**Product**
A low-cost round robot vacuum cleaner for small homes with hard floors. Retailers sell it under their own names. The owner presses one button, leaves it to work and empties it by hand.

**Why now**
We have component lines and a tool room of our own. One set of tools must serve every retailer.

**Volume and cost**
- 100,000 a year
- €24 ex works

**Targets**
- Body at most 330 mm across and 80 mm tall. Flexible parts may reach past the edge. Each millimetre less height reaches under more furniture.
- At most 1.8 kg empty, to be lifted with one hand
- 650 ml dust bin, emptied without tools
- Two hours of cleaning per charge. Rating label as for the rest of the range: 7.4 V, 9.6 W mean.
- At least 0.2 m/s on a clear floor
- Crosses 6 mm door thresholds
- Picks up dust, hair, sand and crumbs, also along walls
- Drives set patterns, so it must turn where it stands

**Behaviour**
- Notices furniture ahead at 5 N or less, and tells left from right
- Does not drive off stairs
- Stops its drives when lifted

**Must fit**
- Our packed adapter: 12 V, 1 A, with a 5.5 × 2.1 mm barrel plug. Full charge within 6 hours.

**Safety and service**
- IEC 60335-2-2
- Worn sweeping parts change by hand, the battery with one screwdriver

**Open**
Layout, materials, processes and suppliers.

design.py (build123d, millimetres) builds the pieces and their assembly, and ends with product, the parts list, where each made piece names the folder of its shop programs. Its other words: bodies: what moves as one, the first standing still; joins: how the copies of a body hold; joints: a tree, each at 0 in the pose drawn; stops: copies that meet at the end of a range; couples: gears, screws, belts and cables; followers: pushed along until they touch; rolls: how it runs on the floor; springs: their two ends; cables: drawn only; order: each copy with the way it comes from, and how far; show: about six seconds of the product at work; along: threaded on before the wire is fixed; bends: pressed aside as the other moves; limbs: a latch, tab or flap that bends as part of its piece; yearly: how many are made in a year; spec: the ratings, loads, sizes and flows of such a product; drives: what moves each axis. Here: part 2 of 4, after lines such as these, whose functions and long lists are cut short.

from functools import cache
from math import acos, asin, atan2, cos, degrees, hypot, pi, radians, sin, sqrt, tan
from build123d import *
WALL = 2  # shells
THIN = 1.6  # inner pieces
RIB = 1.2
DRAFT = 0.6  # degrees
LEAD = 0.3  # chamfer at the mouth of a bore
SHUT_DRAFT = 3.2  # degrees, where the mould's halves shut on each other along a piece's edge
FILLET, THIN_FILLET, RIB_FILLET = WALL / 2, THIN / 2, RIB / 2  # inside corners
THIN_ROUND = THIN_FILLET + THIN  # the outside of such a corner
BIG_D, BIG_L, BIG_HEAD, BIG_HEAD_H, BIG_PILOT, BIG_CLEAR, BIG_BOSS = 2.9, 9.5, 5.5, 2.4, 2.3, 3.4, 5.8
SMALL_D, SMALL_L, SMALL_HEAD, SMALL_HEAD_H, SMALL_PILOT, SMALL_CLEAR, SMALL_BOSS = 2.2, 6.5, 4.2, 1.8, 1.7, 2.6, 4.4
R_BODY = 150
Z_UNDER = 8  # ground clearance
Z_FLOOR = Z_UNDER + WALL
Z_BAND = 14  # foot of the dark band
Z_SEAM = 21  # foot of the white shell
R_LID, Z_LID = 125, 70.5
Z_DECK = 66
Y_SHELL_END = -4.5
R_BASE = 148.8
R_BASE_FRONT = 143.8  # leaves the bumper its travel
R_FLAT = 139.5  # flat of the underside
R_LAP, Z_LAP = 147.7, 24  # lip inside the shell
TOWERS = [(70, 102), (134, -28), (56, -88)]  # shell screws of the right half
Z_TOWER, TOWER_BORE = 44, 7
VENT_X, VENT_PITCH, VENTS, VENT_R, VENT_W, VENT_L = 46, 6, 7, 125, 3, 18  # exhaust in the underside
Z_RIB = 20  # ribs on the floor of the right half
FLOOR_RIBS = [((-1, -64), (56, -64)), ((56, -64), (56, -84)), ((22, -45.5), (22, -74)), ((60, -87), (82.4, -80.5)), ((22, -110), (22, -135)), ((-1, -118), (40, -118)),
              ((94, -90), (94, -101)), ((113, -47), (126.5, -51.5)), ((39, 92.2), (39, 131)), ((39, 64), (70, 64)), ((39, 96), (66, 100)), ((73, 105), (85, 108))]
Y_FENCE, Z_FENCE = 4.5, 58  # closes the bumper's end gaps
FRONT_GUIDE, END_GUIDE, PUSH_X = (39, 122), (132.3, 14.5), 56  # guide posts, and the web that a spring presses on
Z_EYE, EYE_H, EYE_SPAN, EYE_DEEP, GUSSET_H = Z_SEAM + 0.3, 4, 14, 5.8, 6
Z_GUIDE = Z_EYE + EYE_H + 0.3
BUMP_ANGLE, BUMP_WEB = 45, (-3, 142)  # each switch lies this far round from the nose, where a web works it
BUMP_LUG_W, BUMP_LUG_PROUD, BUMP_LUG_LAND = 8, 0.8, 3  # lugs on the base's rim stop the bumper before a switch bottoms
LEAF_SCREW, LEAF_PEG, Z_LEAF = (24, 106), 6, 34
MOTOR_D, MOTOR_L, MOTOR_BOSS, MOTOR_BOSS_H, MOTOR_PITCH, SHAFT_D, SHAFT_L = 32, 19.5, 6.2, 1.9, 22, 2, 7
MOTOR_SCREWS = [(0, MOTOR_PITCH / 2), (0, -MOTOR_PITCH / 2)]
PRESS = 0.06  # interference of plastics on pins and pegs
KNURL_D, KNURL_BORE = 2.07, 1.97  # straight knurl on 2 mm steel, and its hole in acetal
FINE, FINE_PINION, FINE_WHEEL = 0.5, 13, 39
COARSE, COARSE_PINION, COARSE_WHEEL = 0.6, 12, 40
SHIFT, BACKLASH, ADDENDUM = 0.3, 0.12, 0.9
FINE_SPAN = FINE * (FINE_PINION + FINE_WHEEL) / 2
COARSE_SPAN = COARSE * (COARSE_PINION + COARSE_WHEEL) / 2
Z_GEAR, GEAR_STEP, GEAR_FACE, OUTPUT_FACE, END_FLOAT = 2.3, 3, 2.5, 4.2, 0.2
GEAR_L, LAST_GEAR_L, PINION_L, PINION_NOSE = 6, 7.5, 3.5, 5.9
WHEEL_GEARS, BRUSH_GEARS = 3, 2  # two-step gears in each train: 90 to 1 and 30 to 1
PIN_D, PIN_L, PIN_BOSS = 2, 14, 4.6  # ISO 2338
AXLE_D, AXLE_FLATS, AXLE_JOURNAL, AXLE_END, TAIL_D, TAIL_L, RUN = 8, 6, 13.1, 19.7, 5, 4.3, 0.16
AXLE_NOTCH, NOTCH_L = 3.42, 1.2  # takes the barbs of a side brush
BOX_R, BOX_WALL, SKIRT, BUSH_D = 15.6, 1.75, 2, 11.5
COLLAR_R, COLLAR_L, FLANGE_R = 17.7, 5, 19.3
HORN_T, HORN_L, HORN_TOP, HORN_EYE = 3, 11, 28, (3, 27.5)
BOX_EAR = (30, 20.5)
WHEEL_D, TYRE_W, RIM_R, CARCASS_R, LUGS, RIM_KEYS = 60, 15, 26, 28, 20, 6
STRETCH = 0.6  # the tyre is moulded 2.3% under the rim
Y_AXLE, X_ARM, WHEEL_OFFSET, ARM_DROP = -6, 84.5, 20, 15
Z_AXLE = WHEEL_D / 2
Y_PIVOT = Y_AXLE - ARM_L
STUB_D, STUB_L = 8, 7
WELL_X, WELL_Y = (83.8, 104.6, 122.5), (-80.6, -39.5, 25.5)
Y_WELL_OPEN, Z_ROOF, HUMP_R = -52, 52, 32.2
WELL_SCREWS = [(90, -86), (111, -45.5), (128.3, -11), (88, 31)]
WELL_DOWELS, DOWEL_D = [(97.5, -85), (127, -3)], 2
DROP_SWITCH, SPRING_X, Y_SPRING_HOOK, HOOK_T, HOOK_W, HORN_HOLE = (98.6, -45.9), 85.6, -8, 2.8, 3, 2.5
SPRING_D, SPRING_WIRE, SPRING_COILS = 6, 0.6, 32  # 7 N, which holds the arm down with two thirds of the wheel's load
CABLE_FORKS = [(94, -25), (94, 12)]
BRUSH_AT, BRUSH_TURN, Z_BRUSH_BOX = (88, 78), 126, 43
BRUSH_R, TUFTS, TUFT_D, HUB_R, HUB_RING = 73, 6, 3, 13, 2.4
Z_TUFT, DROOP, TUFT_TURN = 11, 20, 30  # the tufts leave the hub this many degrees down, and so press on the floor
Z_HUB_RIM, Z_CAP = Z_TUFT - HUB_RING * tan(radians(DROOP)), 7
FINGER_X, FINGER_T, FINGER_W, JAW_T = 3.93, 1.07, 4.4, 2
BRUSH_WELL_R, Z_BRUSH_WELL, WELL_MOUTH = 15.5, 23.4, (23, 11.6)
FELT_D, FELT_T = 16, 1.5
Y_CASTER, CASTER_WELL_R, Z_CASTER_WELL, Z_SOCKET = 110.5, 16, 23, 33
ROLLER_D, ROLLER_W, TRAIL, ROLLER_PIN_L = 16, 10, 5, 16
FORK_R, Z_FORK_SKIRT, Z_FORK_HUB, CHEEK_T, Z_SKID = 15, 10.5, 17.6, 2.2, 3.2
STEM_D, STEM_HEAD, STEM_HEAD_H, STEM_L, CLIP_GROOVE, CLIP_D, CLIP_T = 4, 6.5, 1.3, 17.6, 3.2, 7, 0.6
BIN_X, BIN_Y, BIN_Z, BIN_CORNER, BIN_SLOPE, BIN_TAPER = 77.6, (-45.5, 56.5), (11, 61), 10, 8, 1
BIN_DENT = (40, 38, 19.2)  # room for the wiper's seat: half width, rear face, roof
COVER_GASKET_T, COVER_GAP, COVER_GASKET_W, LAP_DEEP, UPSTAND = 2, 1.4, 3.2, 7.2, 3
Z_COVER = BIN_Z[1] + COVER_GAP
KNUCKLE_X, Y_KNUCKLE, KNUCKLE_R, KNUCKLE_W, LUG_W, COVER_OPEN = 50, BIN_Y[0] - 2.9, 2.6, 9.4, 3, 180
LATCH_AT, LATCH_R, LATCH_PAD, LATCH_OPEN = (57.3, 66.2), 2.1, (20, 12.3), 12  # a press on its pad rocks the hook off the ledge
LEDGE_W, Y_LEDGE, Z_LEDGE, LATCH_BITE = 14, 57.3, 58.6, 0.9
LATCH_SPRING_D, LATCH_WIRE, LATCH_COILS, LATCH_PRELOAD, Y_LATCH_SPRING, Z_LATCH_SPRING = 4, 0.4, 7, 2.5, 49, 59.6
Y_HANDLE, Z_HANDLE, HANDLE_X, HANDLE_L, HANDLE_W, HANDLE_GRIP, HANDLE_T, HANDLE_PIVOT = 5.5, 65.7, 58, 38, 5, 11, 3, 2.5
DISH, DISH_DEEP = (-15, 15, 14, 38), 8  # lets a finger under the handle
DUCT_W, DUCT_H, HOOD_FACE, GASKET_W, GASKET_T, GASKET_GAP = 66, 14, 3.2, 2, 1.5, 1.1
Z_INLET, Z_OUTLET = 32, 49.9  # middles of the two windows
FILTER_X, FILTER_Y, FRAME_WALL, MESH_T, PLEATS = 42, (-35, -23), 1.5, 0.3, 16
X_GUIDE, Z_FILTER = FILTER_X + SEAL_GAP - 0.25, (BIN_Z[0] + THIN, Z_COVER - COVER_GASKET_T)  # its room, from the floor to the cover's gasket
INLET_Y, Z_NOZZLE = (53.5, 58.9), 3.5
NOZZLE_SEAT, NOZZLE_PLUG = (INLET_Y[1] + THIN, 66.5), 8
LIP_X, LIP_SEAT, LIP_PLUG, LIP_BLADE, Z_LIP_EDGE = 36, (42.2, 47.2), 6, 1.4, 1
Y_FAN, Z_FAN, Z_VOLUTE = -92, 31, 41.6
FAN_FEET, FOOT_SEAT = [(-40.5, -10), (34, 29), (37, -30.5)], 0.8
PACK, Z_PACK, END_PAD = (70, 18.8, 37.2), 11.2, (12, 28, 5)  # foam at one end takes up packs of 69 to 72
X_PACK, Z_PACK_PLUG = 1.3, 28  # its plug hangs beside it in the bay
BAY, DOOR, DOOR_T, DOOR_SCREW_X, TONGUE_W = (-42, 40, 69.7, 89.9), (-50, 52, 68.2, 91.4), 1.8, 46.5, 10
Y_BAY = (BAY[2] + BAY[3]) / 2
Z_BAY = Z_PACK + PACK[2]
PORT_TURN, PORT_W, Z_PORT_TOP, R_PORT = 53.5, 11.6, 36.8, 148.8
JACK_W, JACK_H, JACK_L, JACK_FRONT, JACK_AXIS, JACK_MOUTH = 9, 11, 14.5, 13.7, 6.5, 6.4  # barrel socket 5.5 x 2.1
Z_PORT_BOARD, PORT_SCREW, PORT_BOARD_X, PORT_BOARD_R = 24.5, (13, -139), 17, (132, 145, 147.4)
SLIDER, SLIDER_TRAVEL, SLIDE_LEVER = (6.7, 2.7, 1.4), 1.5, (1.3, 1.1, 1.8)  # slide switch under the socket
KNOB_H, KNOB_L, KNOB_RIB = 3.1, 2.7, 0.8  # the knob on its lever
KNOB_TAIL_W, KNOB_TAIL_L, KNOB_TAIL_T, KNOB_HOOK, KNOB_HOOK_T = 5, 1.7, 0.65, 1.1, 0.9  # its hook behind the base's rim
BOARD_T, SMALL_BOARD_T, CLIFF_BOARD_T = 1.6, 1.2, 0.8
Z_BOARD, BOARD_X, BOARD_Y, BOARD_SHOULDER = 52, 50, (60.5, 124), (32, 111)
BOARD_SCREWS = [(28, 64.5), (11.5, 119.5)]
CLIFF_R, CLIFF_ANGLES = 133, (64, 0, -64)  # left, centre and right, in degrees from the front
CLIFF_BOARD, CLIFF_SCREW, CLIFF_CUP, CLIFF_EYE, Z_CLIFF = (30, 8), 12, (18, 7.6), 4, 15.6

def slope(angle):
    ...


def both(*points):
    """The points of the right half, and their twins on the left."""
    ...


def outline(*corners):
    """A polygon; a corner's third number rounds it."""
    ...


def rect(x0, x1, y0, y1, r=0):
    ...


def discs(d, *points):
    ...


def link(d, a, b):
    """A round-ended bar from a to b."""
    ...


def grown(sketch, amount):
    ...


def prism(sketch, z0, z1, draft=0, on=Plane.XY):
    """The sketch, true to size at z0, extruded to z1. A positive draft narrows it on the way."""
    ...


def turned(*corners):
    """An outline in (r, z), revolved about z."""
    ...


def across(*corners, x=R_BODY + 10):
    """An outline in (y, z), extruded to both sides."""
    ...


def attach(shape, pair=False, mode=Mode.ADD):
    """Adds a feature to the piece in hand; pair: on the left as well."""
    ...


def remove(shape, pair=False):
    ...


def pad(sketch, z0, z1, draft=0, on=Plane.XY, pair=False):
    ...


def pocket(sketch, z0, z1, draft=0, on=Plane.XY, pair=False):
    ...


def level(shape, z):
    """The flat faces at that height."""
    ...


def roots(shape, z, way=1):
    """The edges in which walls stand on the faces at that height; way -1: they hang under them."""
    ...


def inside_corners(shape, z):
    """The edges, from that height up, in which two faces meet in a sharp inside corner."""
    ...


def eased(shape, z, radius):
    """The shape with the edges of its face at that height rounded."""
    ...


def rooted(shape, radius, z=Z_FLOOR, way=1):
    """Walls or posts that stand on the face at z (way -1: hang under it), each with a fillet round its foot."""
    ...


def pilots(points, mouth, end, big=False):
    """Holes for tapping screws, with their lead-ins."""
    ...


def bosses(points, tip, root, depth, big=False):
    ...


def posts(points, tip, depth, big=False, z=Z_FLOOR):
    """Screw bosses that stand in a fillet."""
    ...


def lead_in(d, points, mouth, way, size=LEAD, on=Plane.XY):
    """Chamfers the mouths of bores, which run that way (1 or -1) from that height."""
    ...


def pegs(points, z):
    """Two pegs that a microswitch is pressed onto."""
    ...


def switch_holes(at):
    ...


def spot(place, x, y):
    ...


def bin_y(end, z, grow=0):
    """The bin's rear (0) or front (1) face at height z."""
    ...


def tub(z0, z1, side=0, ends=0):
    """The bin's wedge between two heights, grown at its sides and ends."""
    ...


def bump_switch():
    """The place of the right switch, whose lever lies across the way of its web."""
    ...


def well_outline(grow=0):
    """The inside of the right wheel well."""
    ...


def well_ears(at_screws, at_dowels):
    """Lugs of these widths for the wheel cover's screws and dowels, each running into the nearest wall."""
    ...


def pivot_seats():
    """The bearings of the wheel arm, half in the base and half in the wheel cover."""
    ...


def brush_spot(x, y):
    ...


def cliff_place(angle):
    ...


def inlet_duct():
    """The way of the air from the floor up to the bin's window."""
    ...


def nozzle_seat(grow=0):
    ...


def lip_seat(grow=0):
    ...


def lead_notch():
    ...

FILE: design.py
def make_base():
    z_root = Z_FLOOR - 0.5
    with BuildPart() as base:
        # tray: a full rim with a lap at the rear, a smaller one behind the bumper
        rear = turned((0, Z_UNDER), (R_FLAT, Z_UNDER), (R_BASE - 0.1, Z_BAND), (R_BASE + 0.1, Z_SEAM), (R_LAP, Z_SEAM), (R_LAP - 0.2, Z_LAP), (0, Z_LAP))
        front = turned((0, Z_UNDER), (R_FLAT, Z_UNDER), (R_BASE_FRONT - 0.2, Z_BAND - 1), (R_BASE_FRONT, Z_SEAM), (0, Z_SEAM))
        step = across((Y_SHELL_END - 0.2, 0), (Y_SHELL_END + 0.2, Z_SEAM), (Y_SHELL_END + 0.15, Z_LAP + 1), (R_BODY + 5, Z_LAP + 1), (R_BODY + 5, 0))
        attach([rear - step, front & step])
        r_rear, r_front = R_LAP - 1.4, R_BASE_FRONT - 1.9
        remove(turned((0, Z_FLOOR), (R_FLAT - 0.6, Z_FLOOR, FILLET), (r_rear - 0.2, Z_BAND + 0.7, FILLET), (r_rear, Z_LAP), (0, Z_LAP))
               - across((Y_SHELL_END - 2.2, 0), (Y_SHELL_END - 1.7, Z_LAP + 1), (R_BODY + 5, Z_LAP + 1), (R_BODY + 5, 0)))
        remove(turned((0, Z_FLOOR), (R_FLAT - 0.8, Z_FLOOR, FILLET), (r_front - 0.1, Z_BAND - 0.1, FILLET), (r_front + 0.05, Z_LAP), (0, Z_LAP)))
        fence = turned((r_front + 0.2, Z_SEAM - 1), (R_BASE_FRONT - 0.2, Z_SEAM - 1), (R_BASE_FRONT - 0.55, Z_FENCE), (r_front + 0.45, Z_FENCE))
        attach(fence & prism(rect(0, R_BODY, Y_SHELL_END - 1.5, Y_FENCE), Z_SEAM - 1, Z_FENCE, 1), pair=True)
        remove(Rot(0, 0, PORT_TURN) * prism(rect(-PORT_W / 2 - 2.6, PORT_W / 2 + 2.6, -R_BODY, -R_BODY + 6), Z_SEAM, Z_LAP))
        # lugs on the rim that stop the bumper at its switches, each with a rib to the brush well
        at, r = Rot(0, 0, -BUMP_ANGLE), R_BASE_FRONT + BUMP_LUG_PROUD
        lug = turned((R_BASE_FRONT - 1, Z_BAND), (r - BUMP_LUG_LAND * slope(DRAFT), Z_SEAM - BUMP_LUG_LAND), (r, Z_SEAM), (R_BASE_FRONT - 1, Z_SEAM))
        attach(lug & prism(at * rect(-BUMP_LUG_W / 2, BUMP_LUG_W / 2, R_FLAT, R_BODY), Z_SEAM, Z_BAND, DRAFT), pair=True)
        attach(prism(at * rect(-RIB / 2, RIB / 2, R_BASE_FRONT - BRUSH_WELL_R, R_BASE_FRONT - 1), Z_SEAM, z_root, -DRAFT) & front, pair=True)
        # towers for the shell screws
        within = turned((0, Z_UNDER), (R_FLAT - 1, Z_UNDER), (R_BASE - 1, Z_BAND), (R_BASE - 1, Z_DECK), (0, Z_DECK))
        attach([tower & within for tower in rooted(prism(discs(TOWER_BORE + 3, *TOWERS), Z_TOWER + 1.5, z_root, -DRAFT), FILLET)], pair=True)
        # wheel wells
        attach(rooted(prism([well_outline(THIN)] + well_ears(SMALL_BOSS, DOWEL_D + 0.6), Z_AXLE, z_root, -DRAFT), FILLET), pair=True)
        remove(eased(prism(well_outline(), Z_AXLE, Z_FLOOR, DRAFT), Z_FLOOR, RIB_FILLET), pair=True)
        pocket(well_outline(-0.3) & rect(0, R_BODY, Y_WELL_OPEN, R_BODY), Z_UNDER, Z_FLOOR + FILLET, pair=True)
        remove(pivot_seats(), pair=True)
        pilots(both(*WELL_SCREWS), Z_AXLE, Z_FLOOR + 4)
        pad(discs(DOWEL_D, *WELL_DOWELS), Z_AXLE, Z_AXLE + THIN, pair=True)
        pad(discs(DOWEL_D, *WELL_DOWELS), Z_AXLE + THIN, Z_AXLE + THIN + 0.8, 30, pair=True)
        # brush wells, flared where the tufts leave them, and the seats of their gearboxes
        (r_mouth, z_mouth), r = WELL_MOUTH, BRUSH_WELL_R + THIN
        attach(Pos(*BRUSH_AT) * turned((0, z_root), (r_mouth - 0.2, z_root), (r_mouth - 0.2, Z_FLOOR), (r + 0.2, z_mouth + 1.2, THIN_FILLET), (r, Z_BRUSH_WELL + THIN, THIN_ROUND), (0, Z_BRUSH_WELL + THIN)), pair=True)
        remove(Pos(*BRUSH_AT) * turned((0, Z_UNDER), (r_mouth, Z_UNDER), (BRUSH_WELL_R + 0.2, z_mouth, THIN_ROUND), (BRUSH_WELL_R, Z_BRUSH_WELL, THIN_FILLET), (0, Z_BRUSH_WELL)), pair=True)
        pocket(discs(BUSH_D + 0.3, BRUSH_AT), Z_BRUSH_WELL, Z_BRUSH_WELL + THIN, pair=True)
        z_box = Z_BRUSH_BOX - cover_z(BRUSH_GEARS) - THIN
        posts(both(brush_spot(BOX_EAR[0], BOX_EAR[1]), brush_spot(BOX_EAR[0], -BOX_EAR[1])), z_box, 16.5, big=True)
        attach(rooted(prism(link(THIN, brush_spot(0, -6), brush_spot(0, 6)), z_box, z_root, -DRAFT), RIB_FILLET), pair=True)
        # caster well and socket
        at = (0, Y_CASTER)
        attach(rooted(prism(discs(2 * (CASTER_WELL_R + THIN), at), Z_CASTER_WELL + WALL, z_root, -1), RIB_FILLET))
        attach(rooted(prism(discs(STEM_D + 4, at), Z_SOCKET, Z_CASTER_WELL + 1, -1), FILLET, Z_CASTER_WELL + WALL))
        remove(eased(prism(discs(2 * CASTER_WELL_R, at), Z_CASTER_WELL, Z_UNDER, -1), Z_CASTER_WELL, FILLET))
        pocket(discs(STEM_D + RUN, at), Z_CASTER_WELL, Z_SOCKET)
        # inlet hood, whose sloping face meets the bin; seats of the nozzle and the lip
        x, top, sill = DUCT_W / 2 + HOOD_FACE, Z_INLET + DUCT_H / 2 + HOOD_FACE, Z_INLET - DUCT_H / 2
        hood = across((bin_y(1, z_root, GASKET_GAP), z_root), (BAY[2] - 1, z_root), (BAY[2] - 1, top), (bin_y(1, top, GASKET_GAP), top))
        attach(rooted(hood & prism(rect(-x, x, 0, R_BODY), top + 1, z_root - 1, -DRAFT), RIB_FILLET))
        # battery bay with the rebate of its door
        bay = eased(prism(rect(BAY[0] - 2, BAY[1] + 2, BAY[2] - 2, BAY[3] + 2, 3.5), z_root, Z_BAY + THIN, DRAFT + 0.3), Z_BAY + THIN, THIN_ROUND)
        pad(rect(DOOR[0] - THIN, DOOR[1] + THIN, DOOR[2] - THIN, DOOR[3] + THIN, 3), z_root, Z_UNDER + DOOR_T + THIN)
        attach(rooted(bay, THIN_FILLET, Z_UNDER + DOOR_T + THIN))
        fillet(roots(base.part, top), FILLET)
        at = (DOOR_SCREW_X, Y_BAY)
        pad(discs(11.4, at), z_root, Z_UNDER + DOOR_T + WALL + THIN, 2)
        pad(discs(SMALL_BOSS, at), Z_UNDER + 11, z_root, -1)
        remove(eased(prism(rect(*BAY, 1.5), Z_UNDER + DOOR_T, Z_BAY, DRAFT), Z_BAY, THIN_FILLET))
        pad([rect(BAY[0] - 1, X_PACK - PACK[0] / 2 - 0.02, y - 0.7, y + 0.7) for y in (Y_BAY - 7.1, Y_BAY + 7.1)], Z_BAY + 0.5, Z_BAY - 12, DRAFT)
        pocket(rect(*DOOR, 1.5), Z_UNDER, Z_UNDER + DOOR_T)
        pocket(discs(8.4, at), Z_UNDER + DOOR_T, Z_UNDER + DOOR_T + WALL)
        pilots([at], Z_UNDER + DOOR_T + WALL, Z_UNDER + 9.5)
        y0, y1 = Y_BAY - TONGUE_W / 2 - 0.3, Y_BAY + TONGUE_W / 2 + 0.3
        pocket([rect(DOOR[0], DOOR[0] + 5.5, y0, y1)], Z_UNDER + DOOR_T, Z_FLOOR + 2)
        pocket([rect(DOOR[0] - 3, DOOR[0], y0, y1)], Z_FLOOR, Z_FLOOR + 2)
        remove(lead_notch())
        remove(inlet_duct())
        remove(eased(prism(nozzle_seat(), Z_UNDER, top - WALL, DRAFT), top - WALL, FILLET))
        remove(across((INLET_Y[0] - 3, sill), (INLET_Y[0] + 0.2, sill), (bin_y(1, sill + DUCT_H, GASKET_GAP), sill + DUCT_H), (INLET_Y[0] - 3, sill + DUCT_H), x=DUCT_W / 2 + 0.3))
        z = Z_UNDER + LIP_PLUG + 0.6
        attach(rooted(prism(lip_seat(THIN), z + THIN, z_root, -DRAFT), RIB_FILLET))
        remove(eased(prism(lip_seat(), Z_UNDER, z, DRAFT), z, RIB_FILLET))
        # rails under the bin, the wall behind it, posts of the fan, exhaust slots
        pad([rect(x - RIB / 2, x + RIB / 2, BIN_Y[0] + 12, BIN_Y[1] - 22) for x in (22, 62)], z_root, BIN_Z[0], pair=True)
        attach(rooted(prism(rect(-x, x, BIN_Y[0] - 0.6, BIN_Y[0] + 0.6), Z_OUTLET - DUCT_H / 2 - HOOD_FACE - 0.7, z_root, -DRAFT), FILLET))
        posts([(x, Y_FAN + y) for x, y in FAN_FEET], Z_FAN + FOOT_SEAT, 20, big=True)
        vents = [(x, -sqrt(VENT_R ** 2 - x * x)) for x in range(VENT_X, VENT_X + VENTS * VENT_PITCH, VENT_PITCH)]
        pocket([link(VENT_W, (x, y - (VENT_L - VENT_W) / 2), (x, y + (VENT_L - VENT_W) / 2)) for x, y in vents], Z_UNDER, Z_FLOOR, pair=True)
        # stiffening ribs
        attach(rooted(prism([link(RIB, a, b) for a, b in FLOOR_RIBS], Z_RIB, z_root, -DRAFT), RIB_FILLET), pair=True)
        # bores of the towers
        bore = eased(prism(discs(TOWER_BORE), Z_TOWER - WALL, Z_UNDER, -DRAFT), Z_TOWER - WALL, RIB_FILLET)
        remove([Pos(*at) * bore for at in both(*TOWERS)])
        pocket(discs(BIG_BOSS + 0.4, *both(*TOWERS)), Z_TOWER, Z_TOWER + 1.5, -15)
        pocket(discs(BIG_CLEAR, *both(*TOWERS)), Z_TOWER - WALL, Z_TOWER)
        # bumper guides, posts of its switches and springs
        for x, y in (FRONT_GUIDE, END_GUIDE):
            cross = [rect(x - 6, x + 6, y - THIN / 2, y + THIN / 2), rect(x - THIN / 2, x + THIN / 2, y - 7, y + 7)]
            attach(rooted(prism(cross, Z_EYE, z_root, -DRAFT), RIB_FILLET), pair=True)
        posts(both(FRONT_GUIDE, END_GUIDE), Z_GUIDE, 14.5)
        holes = [spot(bump_switch(), *at) for at in switch_holes((0, 0))]
        attach(rooted(prism(link(3.2, *holes), Z_EYE, z_root, -DRAFT), RIB_FILLET), pair=True)
        pegs(both(*holes), Z_EYE)
        peg = (LEAF_SCREW[0] + LEAF_PEG, LEAF_SCREW[1])
        attach(rooted(prism(link(3, LEAF_SCREW, peg), Z_LEAF, z_root, -DRAFT), RIB_FILLET), pair=True)
        pad(discs(1.9, peg), Z_LEAF, Z_LEAF + 1.5, 3, pair=True)
        posts(both(LEAF_SCREW), Z_LEAF, 19)
        # posts of the boards and windows of the cliff sensors
        bosses(both(BOARD_SCREWS[0]), Z_BOARD, top - 0.5, 10, big=True)
        bosses(both(BOARD_SCREWS[1]), Z_BOARD, Z_CASTER_WELL + 1, 26, big=True)
        braces = [Rot(0, 0, PORT_TURN) * link(THIN, (x, y + 5), (x, y - 7.2)) for x, y in both(PORT_SCREW)]  # they take the push of the plug
        attach(prism(braces, Z_RIB, z_root, -DRAFT) & rear)
        bosses([spot(Rot(0, 0, PORT_TURN), *at) for at in both(PORT_SCREW)], Z_PORT_BOARD - SMALL_BOARD_T, Z_FLOOR - 0.15, 11)
        posts([spot(cliff_place(a), x, 0) for a in CLIFF_ANGLES for x in (-CLIFF_SCREW, CLIFF_SCREW)], Z_CLIFF - RIB, 5.1)
        x, y = CLIFF_CUP[0] / 2, CLIFF_CUP[1] / 2
        pocket([cliff_place(a) * rect(side * RIB / 2, side * x, -y, y, 1.5) for a in CLIFF_ANGLES for side in (-1, 1)], Z_UNDER, Z_FLOOR)
        pad([cliff_place(a) * rect(-0.55, 0.55, -y - 1, y + 1) for a in CLIFF_ANGLES], Z_FLOOR, Z_CLIFF - RIB - 0.1, DRAFT)  # screens the receiver from the sender
    return base.part


def make_battery_door():
    at, top = (DOOR_SCREW_X, Y_BAY), Z_UNDER + DOOR_T
    with BuildPart() as door:
        pad(rect(DOOR[0] + 0.3, DOOR[1] - 0.3, DOOR[2] + 0.3, DOOR[3] - 0.3, 1.3), Z_UNDER, top)
        pad(discs(7.8, at), top, top + WALL, 3)
        pocket(discs(SMALL_HEAD + 0.8, at), Z_UNDER, top + WALL - THIN, 3)
        pocket(discs(SMALL_CLEAR, at), top, top + WALL)
        pad([rect(BAY[0] + 2, BAY[1] - 2, y - RIB / 2, y + RIB / 2) for y in (BAY[2] + RIB, BAY[3] - RIB)], top, top + 5, DRAFT)  # ribs beside the pack
        x = DOOR[0] + 0.3
        tongue = outline((x, top), (x + 2.6, top), (x + 2, Z_FLOOR + THIN), (x - 2.8, Z_FLOOR + THIN), (x - 2.8, Z_FLOOR + 0.5), (x - 1.5, Z_FLOOR + 0.05), (x, Z_FLOOR + 0.05))
        pad(tongue, -Y_BAY - TONGUE_W / 2, -Y_BAY + TONGUE_W / 2, on=Plane.XZ)
    return door.part


def make_port_insert():
    """It frames the charging socket and guides the switch's knob, and is shut in between shell and base."""
    x, back = PORT_W / 2 - 0.15, PORT_BOARD_R[1] + 0.15
    with BuildPart() as insert:
        pad(rect(-x, x, Z_SEAM, Z_PORT_TOP - 0.15), back, R_PORT, DRAFT, on=Plane.XZ)
        pad(rect(-x - 2.4, x + 2.4, Z_SEAM, Z_PORT_TOP + 0.8), back, back + 1.2, on=Plane.XZ)  # flange
        x = JACK_W / 2 + 0.1
        pocket(rect(-x, x, Z_SEAM, Z_PORT_BOARD + JACK_H + 0.05), back, R_PORT, on=Plane.XZ)
    return insert.part


def knob_foot():
    """The knob's underside, from the lever's middle."""
    return Z_SEAM + 0.15 - (Z_PORT_BOARD - SMALL_BOARD_T - SLIDER[2] / 2)


def knob_tail_width():
    """The knob's tail and the room before its hook taper as one."""
    return prism(rect(-KNOB_TAIL_W / 2, KNOB_TAIL_W / 2, -KNOB_H - KNOB_HOOK, KNOB_H), 0, -KNOB_TAIL_L - KNOB_HOOK_T, SHUT_DRAFT)


def before_knob_hook():
    """The room under the tail, where the base's rim lies."""
    low, tip = knob_foot(), knob_foot() - KNOB_HOOK
    return across((low, 0), (low, -KNOB_TAIL_L), (tip, -KNOB_TAIL_L), (tip - KNOB_TAIL_L * slope(SHUT_DRAFT), 0)) & knob_tail_width()


def make_switch_knob():
    """A ribbed slider, pressed onto the switch's lever; z runs outward from its back, and the origin is on the lever."""
    x, (wide, high, long) = (JACK_W + 0.2 - SLIDER_TRAVEL) / 2, SLIDE_LEVER
    low, end = knob_foot(), -KNOB_TAIL_L - KNOB_HOOK_T
    with BuildPart() as knob:
        pad(rect(-x, x, low, low + KNOB_H, 0.3), 0, KNOB_L, DRAFT)
        pad([rect(u - 0.55, u + 0.55, low + 0.1, low + KNOB_H - 0.1) for u in (-3, 0, 3)], KNOB_L, KNOB_L + KNOB_RIB, 10)
        pocket(rect(-(wide - PRESS) / 2, (wide - PRESS) / 2, -(high - PRESS) / 2, (high - PRESS) / 2), 0, long - 0.1)
        pocket(rect(-wide / 2 - 0.2, wide / 2 + 0.2, -high / 2 - 0.2, high / 2 + 0.2), 0, 0.3, 40)
        # a tail runs under the switch and hooks behind the base's rim, so that the knob is captive
        tail = across((low, 0), (low + KNOB_TAIL_T, 0), (low + KNOB_TAIL_T, end), (low - KNOB_HOOK, end), (low - KNOB_HOOK, -KNOB_TAIL_L), (low, -KNOB_TAIL_L))
        attach(tail & knob_tail_width())
    return knob.part


# ---------------------------------------------------------------- gears and gearboxes

def output_x(gears):
    return gears * FINE_SPAN + COARSE_SPAN


def gear_z(k):
    """The near face of gear k, from 0; the output follows the last two-step gear."""
    return Z_GEAR + k * GEAR_STEP


def cover_z(gears):
    return gear_z(gears - 1) + LAST_GEAR_L + END_FLOAT


def pin_z(k):
    return max(0, gear_z(k) - 4)


def box_screws(gears):
    x = (gears - 0.5) * FINE_SPAN
    return [(-11.3, 0), (x, 12), (x, -12)]


def box_outline(gears, r):
    return link(2 * r, (0, 0), (output_x(gears), 0))


def teeth(module, count, shift, phase=0):
    """An involute spur gear of 20 degrees, with a tooth at the phase angle."""
    pitch, pressure = module * count / 2, radians(20)
    base, tip, root = pitch * cos(pressure), pitch + module * (ADDENDUM + shift), pitch - module * (1.25 - shift)
    involute = lambda a: tan(a) - a
    half = lambda r: (module * (pi / 2 + 2 * shift * tan(pressure)) - BACKLASH / 2) / (2 * pitch) + involute(pressure) - involute(acos(min(base / r, 1)))
    start = max(base, root + 0.1)
    at = lambda r, side, k=0: Vector(r, 0).rotate(Axis.Z, phase + 360 * k / count + side * degrees(half(r)))
    flank = lambda side, radii, k: Edge.make_three_point_arc(*[at(r, side, k) for r in radii])
    radii, edges = (start, (start + tip) / 2, tip), []
    for k in range(count):
        edges += [Edge.make_line(at(root, -1, k), at(start, -1, k)), flank(-1, radii, k), Edge.make_line(at(tip, -1, k), at(tip, 1, k)),
                  flank(1, radii[::-1], k), Edge.make_line(at(start, 1, k), at(root, 1, k)), Edge.make_line(at(root, 1, k), at(root, -1, k + 1))]
    return Face(Wire(edges))


def flatted(grow=0):
    """The tip of an axle, with its two flats."""
    return discs(AXLE_D - 0.5 + grow) & rect(-AXLE_D, AXLE_D, -(AXLE_FLATS + grow) / 2, (AXLE_FLATS + grow) / 2)


def make_pinion():
    """It is pressed on until the floor of its bore meets the shaft's tip."""
    with BuildPart() as pinion:
        pad(teeth(FINE, FINE_PINION, SHIFT), 0, PINION_L)
        pad(discs(SHAFT_D + 2.2), PINION_L, PINION_NOSE, 2)
        pocket(discs(KNURL_BORE), 0, SHAFT_L - Z_GEAR)
        lead_in(KNURL_BORE, [(0, 0)], 0, 1)
    return pinion.part


def two_step_gear(module, count, length):
    with BuildPart() as gear:
        pad(teeth(FINE, FINE_WHEEL, -SHIFT), 0, GEAR_FACE)
        pocket(discs(15) - discs(9.5), 0, 0.9)
        pad(teeth(module, count, SHIFT), GEAR_FACE, length)
        pocket(discs(PIN_D + 0.08), 0, length)
        lead_in(PIN_D + 0.08, [(0, 0)], 0, 1)
    return gear.part


def make_middle_gear():
    return two_step_gear(FINE, FINE_PINION, GEAR_L)


def make_last_gear():
    return two_step_gear(COARSE, COARSE_PINION, LAST_GEAR_L)


def axle_notch():
    z, reach = AXLE_JOURNAL + NOTCH_L, AXLE_D / 2 - AXLE_NOTCH
    section = outline((AXLE_NOTCH, AXLE_JOURNAL), (AXLE_NOTCH, z), (AXLE_D / 2, z + reach), (4 * AXLE_D, z + reach), (4 * AXLE_D, AXLE_JOURNAL))
    return prism(section, -2.2, 2.2, on=Plane.XZ)


def make_output_gear():
    with BuildPart() as gear:
        pad(teeth(COARSE, COARSE_WHEEL, -SHIFT, 180 / COARSE_WHEEL), 0, OUTPUT_FACE)
        pocket(discs(19) - discs(10.5), OUTPUT_FACE, 2.2)
        pad(discs(10.5), OUTPUT_FACE, OUTPUT_FACE + 0.3)
        pad(discs(TAIL_D), 0, -TAIL_L)
        pad(discs(AXLE_D), OUTPUT_FACE, AXLE_JOURNAL, DRAFT)
        pad(flatted(), AXLE_END, AXLE_JOURNAL, -DRAFT)
        chamfer(gear.faces().sort_by(Axis.Z)[-1].edges() + gear.faces().sort_by(Axis.Z)[0].edges(), 0.4)
        remove(axle_notch(), pair=True)
        pilots([(0, 0)], AXLE_END, OUTPUT_FACE, big=True)
        pocket(discs(TAIL_D / 2), -TAIL_L, OUTPUT_FACE - RIB, 1)
    return gear.part


def gear_housing(gears):
    """The motor's half of a gearbox."""
    top, x_out, inner = cover_z(gears), output_x(gears), BOX_R - BOX_WALL
    with BuildPart() as housing:
        pad(box_outline(gears, BOX_R), 0, top, DRAFT)
        room = prism(box_outline(gears, inner), top, THIN, DRAFT)
        lugs = [link(SMALL_BOSS, (x, y), (x if y else x - 4, y * 1.3)) for x, y in box_screws(gears)]
        remove(room - prism(lugs, top, THIN, -DRAFT))
        pilots(box_screws(gears), top, THIN + 1)
        for k in range(gears):
            at = ((k + 1) * FINE_SPAN, 0)
            pad(discs(PIN_BOSS - 0.2, at), gear_z(k) - END_FLOAT, THIN, -DRAFT)
            pocket(discs(PIN_D - PRESS, at), gear_z(k), pin_z(k))
            lead_in(PIN_D - PRESS, [at], gear_z(k) - END_FLOAT, -1)
        pad(discs(TAIL_D + 3.4, (x_out, 0)), gear_z(gears) - END_FLOAT, THIN, -DRAFT)
        pocket(discs(TAIL_D + RUN, (x_out, 0)), gear_z(gears), gear_z(gears) - TAIL_L - 0.4)
        pocket(discs(TAIL_D - 0.4, (x_out, 0)), gear_z(gears) - TAIL_L, THIN, 1)
        lead_in(TAIL_D + RUN, [(x_out, 0)], gear_z(gears) - END_FLOAT, -1)
        pocket([discs(MOTOR_BOSS + 0.1), discs(2.8, *MOTOR_SCREWS)], 0, THIN)
        lead_in(MOTOR_BOSS + 0.1, [(0, 0)], 0, 1)
    return housing.part


def gear_cover(gears, bush_end):
    """The output's half of a gearbox; its skirt laps the housing."""
    z, x_out = cover_z(gears), output_x(gears)
    with BuildPart() as cover:
        pad(box_outline(gears, BOX_R + RIB), z - SKIRT, z + THIN, DRAFT)
        pocket(box_outline(gears, BOX_R - 0.02), z, z - SKIRT, -5)
        for k in range(gears):
            at, end = ((k + 1) * FINE_SPAN, 0), pin_z(k) + PIN_L + 0.2
            if k < gears - 1:
                pad(discs(PIN_BOSS - 0.2, at), gear_z(k) + GEAR_L + END_FLOAT, z, -DRAFT)
            if end > z + THIN - 1:
                pad(discs(PIN_BOSS, at), z + THIN, end + 1.1, 3)
            pocket(discs(PIN_D + 0.12, at), gear_z(k), end)
            lead_in(PIN_D + 0.12, [at], gear_z(k) + GEAR_L + END_FLOAT if k < gears - 1 else z, 1, 0.4)
        pad(discs(BUSH_D, (x_out, 0)), bush_end, z + THIN, -DRAFT)
        pocket(discs(AXLE_D + RUN, (x_out, 0)), z, bush_end, DRAFT)
        lead_in(AXLE_D + RUN, [(x_out, 0)], z, 1)
        pocket(discs(SMALL_CLEAR, *box_screws(gears)), z, z + THIN)
    return cover.part


def make_brush_housing():
    return gear_housing(BRUSH_GEARS)


def make_brush_cover():
    z = cover_z(BRUSH_GEARS)
    with BuildPart() as cover:
        add(gear_cover(BRUSH_GEARS, Z_BRUSH_BOX - Z_BRUSH_WELL))
        for side in (-1, 1):
            x, y = BOX_EAR[0], side * BOX_EAR[1]
            pad(link(8, (x, y), (x, y - side * 6)) - box_outline(BRUSH_GEARS, BOX_R + 0.6), z - SKIRT, z + THIN, DRAFT)
            pocket(discs(BIG_CLEAR, (x, y)), z - SKIRT, z + THIN)
    return cover.part


@cache
def make_right_arm():
    """The wheel's gear housing: a collar round the motor is its pivot, and a horn takes the spring and works the drop switch."""
    x, y = HORN_EYE
    with BuildPart() as arm:
        add(gear_housing(WHEEL_GEARS))
        pad(discs(2 * FLANGE_R) - discs(2 * BOX_R - 1), 0, THIN)
        pad(discs(2 * FLANGE_R) - discs(MOTOR_D + 0.4), 0, -0.4)
        pad(discs(2 * COLLAR_R) - discs(MOTOR_D + 0.4), 0, -COLLAR_L, DRAFT)
        pad(rect(-HORN_T / 2, HORN_T / 2, BOX_R - 1, HORN_TOP), 0, HORN_L, DRAFT)
        pad(outline((-HORN_T / 2, BOX_R - 1), (x + 3, BOX_R - 1), (x + 3, y + 3, 2.5), (-HORN_T / 2, y + 3, 2.5)), 0, 2.2)
        pocket(discs(HORN_HOLE, HORN_EYE), 0, 2.2)
    return arm.part


def make_left_arm():
    with BuildPart() as arm:
        add(make_right_arm().mirror(Plane.XZ))
    return arm.part


def make_arm_cover():
    z = cover_z(WHEEL_GEARS) + THIN
    with BuildPart() as cover:
        add(gear_cover(WHEEL_GEARS, gear_z(WHEEL_GEARS) + AXLE_JOURNAL - 0.4))
        pad(discs(STUB_D + 2.4), z, WELL_X[1] - X_ARM - 0.4)
        pad(discs(STUB_D + 0.05), z, z + STUB_L, DRAFT)
        pocket(discs(STUB_D - 3.2), z + STUB_L, z, 1)
    return cover.part


def make_wheel():
    """z runs outward from the tyre's inner face."""
    shoulder = gear_z(WHEEL_GEARS) + AXLE_JOURNAL - WHEEL_OFFSET
    seat = shoulder + AXLE_END - AXLE_JOURNAL
    with BuildPart() as wheel:
        add(turned((0, seat), (RIM_R - 1.85, seat, FILLET), (RIM_R - 1.65, 0), (RIM_R - 0.26, 0), (RIM_R, TYRE_W), (RIM_R + 1.3, TYRE_W), (RIM_R + 1.3, TYRE_W + RIB),
                   (RIM_R - 1.5, TYRE_W + RIB), (RIM_R - 1.8, seat + WALL), (6.2, seat + WALL), (6, TYRE_W + 0.6), (4.6, TYRE_W + 0.6), (4.4, seat + WALL, THIN_FILLET), (0, seat + WALL)))
        pad([Rot(0, 0, k * 360 / RIM_KEYS) * rect(5.4, RIM_R - 1, -0.7, 0.7) for k in range(RIM_KEYS)], seat + WALL, TYRE_W + 0.4, 1)
        fillet(roots(wheel.part, seat + WALL), THIN_FILLET)
        pad([Rot(0, 0, k * 360 / RIM_KEYS) * rect(RIM_R - 1, RIM_R + 0.7, -1, 1) for k in range(RIM_KEYS)], TYRE_W, 0, DRAFT)
        attach(rooted(prism(discs(BUSH_D), shoulder + 0.1, seat, -DRAFT), FILLET, seat, -1))
        pocket(flatted(-0.04), seat, shoulder, -DRAFT)
        pocket(flatted(0.75), shoulder + 0.1, shoulder + 0.6, 40)
        pocket(discs(BIG_CLEAR), seat, seat + WALL)
    return wheel.part


def make_tyre():
    """Two staggered rows of lugs beside a middle rib."""
    r, middle, step = WHEEL_D / 2, TYRE_W / 2, 360 / LUGS
    with BuildPart() as tyre:
        add(turned((RIM_R - STRETCH - 0.26, 0), (CARCASS_R - 0.1, 0), (CARCASS_R, middle - 1), (r, middle - 0.8), (r, middle + 0.8), (CARCASS_R, middle + 1), (CARCASS_R - 0.1, TYRE_W), (RIM_R - STRETCH, TYRE_W)))
        lug = rect(CARCASS_R - 1, r - 0.15, -2.4, 2.4)
        pad([Rot(0, 0, k * step) * lug for k in range(LUGS)], middle, TYRE_W, 2)
        pad([Rot(0, 0, (k + 0.5) * step) * lug for k in range(LUGS)], middle, 0, 2)
        pocket([Rot(0, 0, k * 360 / RIM_KEYS) * rect(RIM_R - 1.5, RIM_R + 0.75, -1.05, 1.05) for k in range(RIM_KEYS)], TYRE_W, 0, DRAFT)
    return tyre.part


def spring_ends():
    """Where the wheel spring's hooks bear, in the horn's eye and on the far face of the wheel cover's post: (y, z)."""
    z = Z_AXLE + HORN_EYE[1]
    return (Y_PIVOT + HORN_EYE[0] + HORN_HOLE / 2, z), (Y_SPRING_HOOK + HOOK_T, z)


def hook_width():
    """The spring's hook and its window taper as one."""
    return prism(rect(SPRING_X - HOOK_W / 2, SPRING_X + HOOK_W / 2, -R_BODY, R_BODY), Z_ROOF - THIN - 1, Z_DECK, SHUT_DRAFT)


def under_hook():
    """The room under the hook's nose, down through its window."""
    (y, z), foot = spring_ends()[1], Z_ROOF - THIN - 1
    return across((y - 0.1, foot), (y + 3.3, foot), (y + 2.7, z + 1), (y, z + 1)) & hook_width()


def wheel_room(grow):
    """Under the right wheel cover: the box over the arm and the hump over the wheel, with round edges."""
    z, x, r = Z_ROOF - THIN, X_ARM + WHEEL_OFFSET - 2.4 - grow, RIB_FILLET + grow
    walls, arch = prism(well_outline(grow), Z_AXLE, Z_DECK, DRAFT), prism(discs(2 * (HUMP_R + grow), (Y_AXLE, Z_AXLE)), 0, R_BODY, on=Plane.YZ)
    box = walls & prism(rect(0, R_BODY, -R_BODY, R_BODY), Z_AXLE, z + grow)
    hump = (walls & arch & prism(rect(x, R_BODY, -R_BODY, R_BODY), z - 1, Z_DECK, DRAFT)).solid()
    return [eased(box, z + grow, r), hump.fillet(r, hump.edges().filter_by(GeomType.ELLIPSE))]


@cache
def make_right_wheel_cover():
    z_under = Z_ROOF - THIN
    with BuildPart() as cover:
        attach(wheel_room(THIN))
        fillet(roots(cover.part, Z_ROOF).sort_by(SortBy.LENGTH)[-1], THIN_FILLET)
        pad(well_ears(SMALL_HEAD + 1.6, DOWEL_D + 3), Z_AXLE, Z_AXLE + THIN)
        remove(wheel_room(0))
        remove(pivot_seats())
        x, y = WELL_DOWELS[1]  # a hole and a slot set the two halves of the arm's bearings in line
        pocket([discs(SMALL_CLEAR, *WELL_SCREWS), discs(DOWEL_D + 0.08, WELL_DOWELS[0]), link(DOWEL_D + 0.08, (x, y - 0.3), (x, y + 0.3))], Z_AXLE, Z_AXLE + THIN)
        # the arm stops on a rib under the robot's weight, and on the end of the horn's slot when it hangs
        attach(rooted(prism(rect(X_ARM + 1, X_ARM + 12, Y_AXLE - 9, Y_AXLE - 6.6), z_under, Z_AXLE + BOX_R, 1), RIB_FILLET, z_under, -1))
        y_stop = Y_PIVOT + (Z_ROOF - Z_AXLE) * slope(ARM_DROP) + HORN_T / 2 / cos(radians(ARM_DROP))
        x0, x1, x2, y0 = WELL_X[0] + 0.3, X_ARM + 3, X_ARM + HORN_L + 0.6, Y_PIVOT - HORN_T / 2 - 0.6
        pocket(outline((x0, y0), (x2, y0), (x2, y_stop), (x1, y_stop), (x1, y_stop + 6), (x0, y_stop + 6)), z_under - 1, Z_ROOF)
        # hook for the spring, braced to the roof and the wall, over a window that the mould needs
        y, z = Y_SPRING_HOOK, spring_ends()[1][1]
        attach(across((y - 14, Z_ROOF - 0.5), (y + 5.3, Z_ROOF - 0.5), (y + 5.2, z + 3), (y, z + 3), (y - 0.1, Z_ROOF + 2.3), (y - 14, Z_ROOF + 1)) & hook_width())
        pad(rect(WELL_X[0] - 1.1, SPRING_X, y + 0.4, y + 2.4), z_under, Z_ROOF + 2.3, DRAFT)
        remove(under_hook())
        pegs(switch_holes(DROP_SWITCH), Z_ROOF)
        attach(rooted(prism(discs(2, *[(x + side * 3.9, y) for x, y in CABLE_FORKS for side in (-1, 1)]), Z_ROOF + 8, Z_ROOF, -1), RIB_FILLET, Z_ROOF))
    return cover.part


def make_left_wheel_cover():
    with BuildPart() as cover:
        add(make_right_wheel_cover().mirror(Plane.YZ))
    return cover.part


def make_wheel_spring():
    (y0, _), (y1, _) = spring_ends()
    with BuildPart() as spring:
        pad(discs(SPRING_D) - discs(SPRING_D - 2 * SPRING_WIRE), 0, y1 - y0)
    return spring.part


# ---------------------------------------------------------------- side brushes and caster

def tuft_root():
    """On a tuft's axis, where it enters the hub's ring; z runs outward and down."""
    return Plane((HUB_R - HUB_RING, 0, Z_TUFT), (0, 1, 0), (cos(radians(DROOP)), 0, -sin(radians(DROOP))))


def tuft_places():
    return [Rot(0, 0, TUFT_TURN + k * 360 / TUFTS) for k in range(TUFTS)]


def tuft_grooves():
    return [at * prism(discs(TUFT_D + 0.06), -1, HUB_RING + 1.2, on=tuft_root()) for at in tuft_places()]


def hub_levels():
    """The heights of the axle's tip, of the barbs and of the axle's shoulder."""
    return [Z_BRUSH_BOX - gear_z(BRUSH_GEARS) - z for z in (AXLE_END, AXLE_JOURNAL + NOTCH_L, AXLE_JOURNAL)]


def finger_width():
    """A finger and its window taper as one."""
    seat, _, shoulder = hub_levels()
    return prism(rect(0, HUB_R, -FINGER_W / 2, FINGER_W / 2), seat - THIN, shoulder, SHUT_DRAFT)

def under_barb():
    """The room under a barb, down through its window."""
    (seat, barb, _), tip = hub_levels(), AXLE_NOTCH + 0.05
    section = outline((tip - 0.9, seat - THIN), (tip - 0.5, barb), (tip, barb), (FINGER_X - 0.06, barb - 0.4), (FINGER_X + 0.02, seat - THIN))
    return prism(section, -HUB_R, HUB_R, on=Plane.XZ) & finger_width()


def make_brush_hub():
    """Two jaws take the torque from the axle's flats, and two fingers click into its notches."""
    (seat, barb, shoulder), r, tip, x = hub_levels(), HUB_R - HUB_RING, AXLE_NOTCH + 0.05, FINGER_X + FINGER_T
    top, y = shoulder - 0.1, AXLE_FLATS / 2 + 0.05
    with BuildPart() as hub:
        add(turned((1.1, Z_TUFT), (2.1, Z_TUFT), (2.15, seat - THIN), (r - 0.1, seat - THIN), (r, Z_TUFT), (HUB_R, Z_HUB_RIM), (HUB_R - 0.1, seat, 1.5),
                   (0, seat), (0, seat - THIN), (1.05, seat - THIN)))
        pad([rect(-x, x, side * y, side * (y + JAW_T), 0.5) for side in (-1, 1)], seat, top, DRAFT)
        finger = outline((tip, seat), (x, seat), (x - 0.07, top), (FINGER_X - 0.06, top), (tip, barb + 0.35))
        attach(prism(finger, -HUB_R, HUB_R, on=Plane.XZ) & finger_width(), pair=True)
        remove(under_barb(), pair=True)
        remove(tuft_grooves())
    return hub.part


def make_brush_cap():
    """Its rim lies level with the robot's underside, and it slopes from there to its middle."""
    r, z = HUB_R - HUB_RING, Z_CAP + 1.8
    with BuildPart() as cap:
        add(turned((0, Z_CAP), (r - 3, Z_CAP, 10), (HUB_R - 0.1, Z_UNDER - 0.2), (HUB_R, Z_HUB_RIM), (r, Z_TUFT), (r - 0.1, z), (1.02, z), (0.97, Z_TUFT + 2), (0, Z_TUFT + 2)))
        remove(tuft_grooves())
    return cap.part


def make_tuft():
    root = tuft_root()
    with BuildPart() as tuft:
        pad(discs(TUFT_D), -1.5, HUB_RING + 2.6, on=root)
        pad(rect(-2.2, 2.2, -TUFT_D / 2 - 0.02, TUFT_D / 2 + 0.02), -2.6, -1, on=root)
        for k in range(-3, 4):
            lift = 0.45 if k % 2 else -0.45
            start = root.from_local_coords((0.32 * k, lift, HUB_RING + 1.6))
            bristle = Edge.make_bezier(start, start + root.z_dir * 23, Vector(BRUSH_R, 0, 0.77 + lift).rotate(Axis.Z, 1.4 * k))
            sweep(Plane(start, root.x_dir, root.z_dir) * discs(0.6), bristle)
    return tuft.part


def make_felt_washer():
    with BuildPart() as felt:
        pad(discs(FELT_D) - discs(AXLE_D + 0.2), 0, FELT_T)
    return felt.part


def make_caster_fork():
    top, x = Z_CASTER_WELL - 0.8, ROLLER_W / 2 + 0.3
    with BuildPart() as fork:
        add(turned((STEM_D / 2 - PRESS / 2, Z_FORK_HUB), (3.9, Z_FORK_HUB), (4, top - THIN, RIB_FILLET), (FORK_R - 1.5, top - THIN, THIN_FILLET), (FORK_R - 1.35, Z_FORK_SKIRT), (FORK_R, Z_FORK_SKIRT),
                   (FORK_R - 0.2, top, THIN_ROUND), (4, top), (4, Z_CASTER_WELL), (STEM_D / 2 - PRESS / 2, Z_CASTER_WELL)))
        # the cheeks run forward as skids, which lift the roller onto a threshold
        cheek = outline((-TRAIL - 5, top - 1), (-TRAIL - 3.6, Z_SKID, 3), (0.5, Z_SKID, 5), (12.7, Z_FORK_SKIRT + 0.2), (12.7, top - 1))
        plate = rooted(prism(rect(x, x + CHEEK_T, -FORK_R, FORK_R), top - 1, 0, DRAFT), RIB_FILLET, top - THIN, -1)[0]
        attach(prism(cheek, 0, FORK_R, on=Plane.YZ) & plate & prism(discs(2 * FORK_R - 0.4), top - 1, 0, -DRAFT), pair=True)
        pocket(discs(KNURL_BORE, (-TRAIL, ROLLER_D / 2)), -FORK_R, FORK_R, on=Plane.YZ)
        lead_in(KNURL_BORE, [(-TRAIL, ROLLER_D / 2)], x + CHEEK_T, -1, LEAD + 0.15, Plane.YZ)
        lead_in(STEM_D - PRESS, [(0, 0)], Z_FORK_HUB, 1)
    return fork.part


def make_caster_roller():
    r, w, bore = ROLLER_D / 2, ROLLER_W / 2, PIN_D / 2 + 0.06
    half = [(bore, w), (2.6, w), (2.7, 1), (r - 2.4, 1), (r - 2.2, w - 0.3), (r - 0.7, w - 0.3, 0.7), (r, 1)]
    with BuildPart() as roller:
        add(turned(*half, *[(c[0], -c[1], *c[2:]) for c in reversed(half)]))
    return roller.part


def stem_groove():
    """From and to, along the stem from under its head."""
    z = Z_SOCKET - Z_FORK_HUB + 0.2
    return z, z + CLIP_T + 0.05


def make_caster_stem():
    (z0, z1), r = stem_groove(), STEM_D / 2
    with BuildPart() as stem:
        add(turned((0, -STEM_HEAD_H), (STEM_HEAD / 2, -STEM_HEAD_H, 0.4), (STEM_HEAD / 2, 0), (r, 0), (r, z0), (CLIP_GROOVE / 2, z0), (CLIP_GROOVE / 2, z1), (r, z1),
                   (r, STEM_L - 0.4), (r - 0.4, STEM_L), (0, STEM_L)))
    return stem.part


# ---------------------------------------------------------------- air path

def window_frame(end, z, grow):
    """A plane on the bin's rear (0) or front (1) slope, looking into the bin."""
    way = -1 if end else 1
    return Plane((0, bin_y(end, z, grow), z), (-way, 0, 0), (0, way * cos(radians(BIN_SLOPE)), sin(radians(BIN_SLOPE))))


def make_inlet_lip():
    """A wiper under a flange; its plug is pressed into the base, and pulls out by hand."""
    y0, y1, z, end = LIP_SEAT[0] - 1, LIP_SEAT[1] + 1, Z_UNDER - RIB, Z_UNDER + LIP_PLUG
    with BuildPart() as lip:
        attach(across((y0, Z_UNDER), (y0, z), (y1 - LIP_BLADE, z), (y1 - LIP_BLADE + 0.2, Z_LIP_EDGE), (y1 - 0.4, Z_LIP_EDGE), (y1, z), (y1, Z_UNDER))
               & prism(rect(-LIP_X, LIP_X, 0, R_BODY), Z_UNDER, 0, 1))
        pad(lip_seat(0.15), Z_UNDER, end - 1, DRAFT)
        pad(lip_seat(0.05), end - 1, end, 20)
        pocket(lip_seat(-RIB), end, Z_UNDER + 0.2, DRAFT)
    return lip.part


def make_inlet_nozzle():
    """A soft skirt carries the riser down to the floor, and folds over thresholds; its plug is pressed into the base."""
    x, (y0, y1), y_front = DUCT_W / 2 + 0.3, INLET_Y, NOZZLE_SEAT[1] + 1
    with BuildPart() as nozzle:
        pad(rect(-x - RIB, x + RIB, y0 - RIB, y1 + RIB, 1.5), Z_UNDER, Z_NOZZLE, 2)
        attach(across((y1, Z_UNDER), (y_front, Z_UNDER), (y_front - 2.5, Z_UNDER - RIB), (y1, Z_UNDER - RIB)) & prism(rect(-x - 0.6, x + 0.6, 0, R_BODY), Z_UNDER, Z_NOZZLE, 2))
        pocket(rect(-x, x, y0, y1, 0.5), Z_UNDER, Z_NOZZLE, -1)
        pad(nozzle_seat(0.15), Z_UNDER, Z_UNDER + NOZZLE_PLUG - 1, DRAFT)
        pad(nozzle_seat(0.05), Z_UNDER + NOZZLE_PLUG - 1, Z_UNDER + NOZZLE_PLUG, 20)
        pocket(nozzle_seat(-RIB), Z_UNDER + NOZZLE_PLUG, Z_UNDER + 0.2, DRAFT)
    return nozzle.part


def gasket_outline(grow):
    return rect(-DUCT_W / 2 - grow, DUCT_W / 2 + grow, -DUCT_H / 2 - grow, DUCT_H / 2 + grow, 1)


def make_gasket():
    """Soft foam with a slick PET skin, on which the bin slides."""
    with BuildPart() as gasket:
        pad(gasket_outline((HOOD_FACE + GASKET_W) / 2) - gasket_outline((HOOD_FACE - GASKET_W) / 2), 0, GASKET_T)
    return gasket.part


def bin_window(end, reach=4):
    z = Z_INLET if end else Z_OUTLET
    y = -bin_y(end, z)
    return prism(Pos(0, z) * gasket_outline(-0.7), y + (4 if end else -4), y + (-reach if end else reach), on=Plane.XZ)


def lugs(x):
    """Seen from above: the two lugs beside a knuckle at x."""
    return [rect(x + side * (KNUCKLE_W / 2 + 0.3), x + side * (KNUCKLE_W / 2 + 0.3 + LUG_W), -R_BODY, R_BODY) for side in (-1, 1)]


def make_bin():
    floor, (x_dent, y_dent, z_dent) = BIN_Z[0] + THIN, BIN_DENT
    with BuildPart() as dust_bin:
        add(eased(tub(*BIN_Z), BIN_Z[0], THIN_ROUND))
        remove(eased(prism(rect(-x_dent, x_dent, y_dent, R_BODY, 1), z_dent, BIN_Z[0] - 1, -1), z_dent, THIN_FILLET))
        hump = eased(prism(rect(-x_dent - THIN, x_dent + THIN, y_dent - THIN, R_BODY, 1 + THIN), z_dent + THIN, BIN_Z[0], -1), z_dent + THIN, THIN_ROUND)
        x0, x1, (y0, y1) = FILTER_X - 2.5, X_GUIDE, (FILTER_Y[0] - 0.15, FILTER_Y[1] + 0.15)
        guide = outline((x1, y0), (x0, y0), (x0, y0 - WALL - 0.1), (x1, y0 - WALL - 0.1), (x1, BIN_Y[0] - 2), (x1 + WALL + 0.1, BIN_Y[0] - 2), (x1 + WALL + 0.1, y1 + WALL + 0.1),
                        (x0, y1 + WALL + 0.1), (x0, y1), (x1, y1))
        guide = prism(guide, floor, BIN_Z[1], DRAFT)
        remove(tub(floor, BIN_Z[1] + 1, -THIN, -THIN) - [hump, guide, guide.mirror(Plane.YZ)])
        fillet(inside_corners(dust_bin.part, floor), THIN_FILLET)
        remove([bin_window(0), bin_window(1)])
        # lugs of the cover's hinges, whose backs stop it when it is open; ledge for its latch
        rim, back, top = BIN_Z[1], 2 * Y_KNUCKLE - BIN_Y[0], Z_COVER + KNUCKLE_R
        head = across((BIN_Y[0] - 0.1, rim), (Y_KNUCKLE + KNUCKLE_R - 0.15, top, KNUCKLE_R - 0.4), (Y_KNUCKLE - KNUCKLE_R + 0.15, top, KNUCKLE_R - 0.4), (back, rim))
        foot = across((BIN_Y[0] + 1, rim), (back, rim), (back + 0.04, rim - 3), (bin_y(0, rim - 8, -0.5), rim - 8))
        attach([head & prism(lugs(KNUCKLE_X), rim, top, DRAFT), foot & prism(lugs(KNUCKLE_X), rim, rim - 8, DRAFT)], pair=True)
        for side in (-1, 1):
            pocket(discs(KNURL_BORE, (Y_KNUCKLE, Z_COVER)), 0, side * BIN_X, on=Plane.YZ)
            lead_in(KNURL_BORE, [(Y_KNUCKLE, Z_COVER)], side * (KNUCKLE_X + ROLLER_PIN_L / 2), -side, on=Plane.YZ)
        pad(rect(-LEDGE_W / 2, LEDGE_W / 2, BIN_Y[1] - 1, Y_LEDGE), rim, Z_LEDGE, DRAFT)
    return dust_bin.part


def cover_outline():
    return rect(-BIN_X, BIN_X, *BIN_Y, BIN_CORNER)


def cover_opening(grow=0):
    """The hole in the cover's gasket, which is whole over the filter and its guides."""
    x = BIN_X - COVER_GASKET_W + grow
    return rect(-x, x, FILTER_Y[1] + COVER_GASKET_W - grow, BIN_Y[1] - COVER_GASKET_W + grow, BIN_CORNER - COVER_GASKET_W + grow)


def make_cover_gasket():
    with BuildPart() as gasket:
        pad(cover_outline() - cover_opening(), 0, COVER_GASKET_T)
    return gasket.part


def cover_bores():
    """For the handle, the hinge's pin and the latch's pin, on the right: (y, z), diameter, and the x of both ends."""
    return [((Y_HANDLE, Z_HANDLE), HANDLE_PIVOT + 0.2, HANDLE_X + 0.3, HANDLE_X + 3), ((Y_KNUCKLE, Z_COVER), PIN_D + 0.15, KNUCKLE_X - KNUCKLE_W / 2, KNUCKLE_X + KNUCKLE_W / 2),
            (LATCH_AT, KNURL_BORE, ROLLER_PIN_L / 2 - LUG_W, ROLLER_PIN_L / 2)]


def make_bin_cover():
    z0, z1, (y_latch, z_latch) = Z_COVER, Z_COVER + THIN, LATCH_AT
    with BuildPart() as cover:
        pad(cover_outline(), z0, z1)
        # a deep rib inside the gasket and an upstand at the back keep it flat
        pad(cover_opening(-RIB_FILLET), z0, z0 - LAP_DEEP, DRAFT)
        pocket(cover_opening(-RIB_FILLET - THIN + 0.2), z0, z0 - LAP_DEEP, -DRAFT)
        pad((cover_outline() - grown(cover_outline(), -THIN)) & rect(-R_BODY, R_BODY, -R_BODY, Y_HANDLE - 4), z1, z1 + UPSTAND, 1)
        fillet(roots(cover.part, z1).filter_by(lambda edge: edge.length > 2 * THIN), THIN_FILLET)
        # finger dish, and cup of the latch's spring
        attach(eased(prism(grown(rect(*DISH, 6), THIN), z1, z1 - DISH_DEEP - THIN, 10), z1 - DISH_DEEP - THIN, THIN_ROUND))
        remove(eased(prism(rect(*DISH, 6), z1, z1 - DISH_DEEP, 10), z1 - DISH_DEEP, THIN_FILLET))
        fillet(level(cover.part, z1)[0].inner_wires().edges(), RIB_FILLET + THIN)
        pad(discs(LATCH_SPRING_D + 3, (0, Y_LATCH_SPRING)), z0, Z_LATCH_SPRING - RIB, DRAFT)
        fillet(roots(cover.part, z0, -1), RIB_FILLET)
        pocket(discs(LATCH_SPRING_D + 0.4, (0, Y_LATCH_SPRING)), Z_LATCH_SPRING, z1, -1)
        # knuckles of the hinges, lugs of the latch
        knuckle = discs(2 * KNUCKLE_R, (Y_KNUCKLE, z0)) + rect(Y_KNUCKLE, BIN_Y[0] + 1, z0, z0 + KNUCKLE_R)
        pad(knuckle, KNUCKLE_X - KNUCKLE_W / 2, KNUCKLE_X + KNUCKLE_W / 2, on=Plane.YZ, pair=True)
        lug = across((y_latch - LATCH_R - 1.7, z0), (y_latch + LATCH_R + 0.1, z0), (y_latch + LATCH_R, z_latch + LATCH_R, 1.5), (y_latch - LATCH_R - 1, z_latch + LATCH_R, 1.5))
        attach(lug & prism(lugs(0), z0, Z_LID, DRAFT))
        # eyes and rests of the handle
        top = Z_HANDLE + HANDLE_PIVOT / 2 + 1.3
        eye = outline((Y_HANDLE - 4.2, z1), (Y_HANDLE + 4.2, z1), (Y_HANDLE + 3, top, 2.2), (Y_HANDLE - 3, top, 2.2))
        attach(prism(eye, 0, R_BODY, on=Plane.YZ) & prism(rect(HANDLE_X + 0.3, HANDLE_X + 3, -R_BODY, R_BODY), z1, Z_LID, DRAFT), pair=True)
        pad(discs(2.5, *both(*[(30, Y_HANDLE + way * (HANDLE_L - HANDLE_GRIP / 2)) for way in (-1, 1)])), z1, Z_HANDLE - HANDLE_T / 2)
        for at, d, x0, x1 in cover_bores():
            pocket(discs(d, at), x0, x1, on=Plane.YZ, pair=True)
        lead_in(KNURL_BORE, [LATCH_AT], ROLLER_PIN_L / 2, -1, on=Plane.YZ)
    return cover.part


def latch_pad_under():
    """The height of the underside of the latch's pad, whose tip meets the cover when it is pressed."""
    return LATCH_AT[1] + (Z_COVER + THIN - LATCH_AT[1] + LATCH_PAD[1] * sin(radians(LATCH_OPEN))) / cos(radians(LATCH_OPEN))
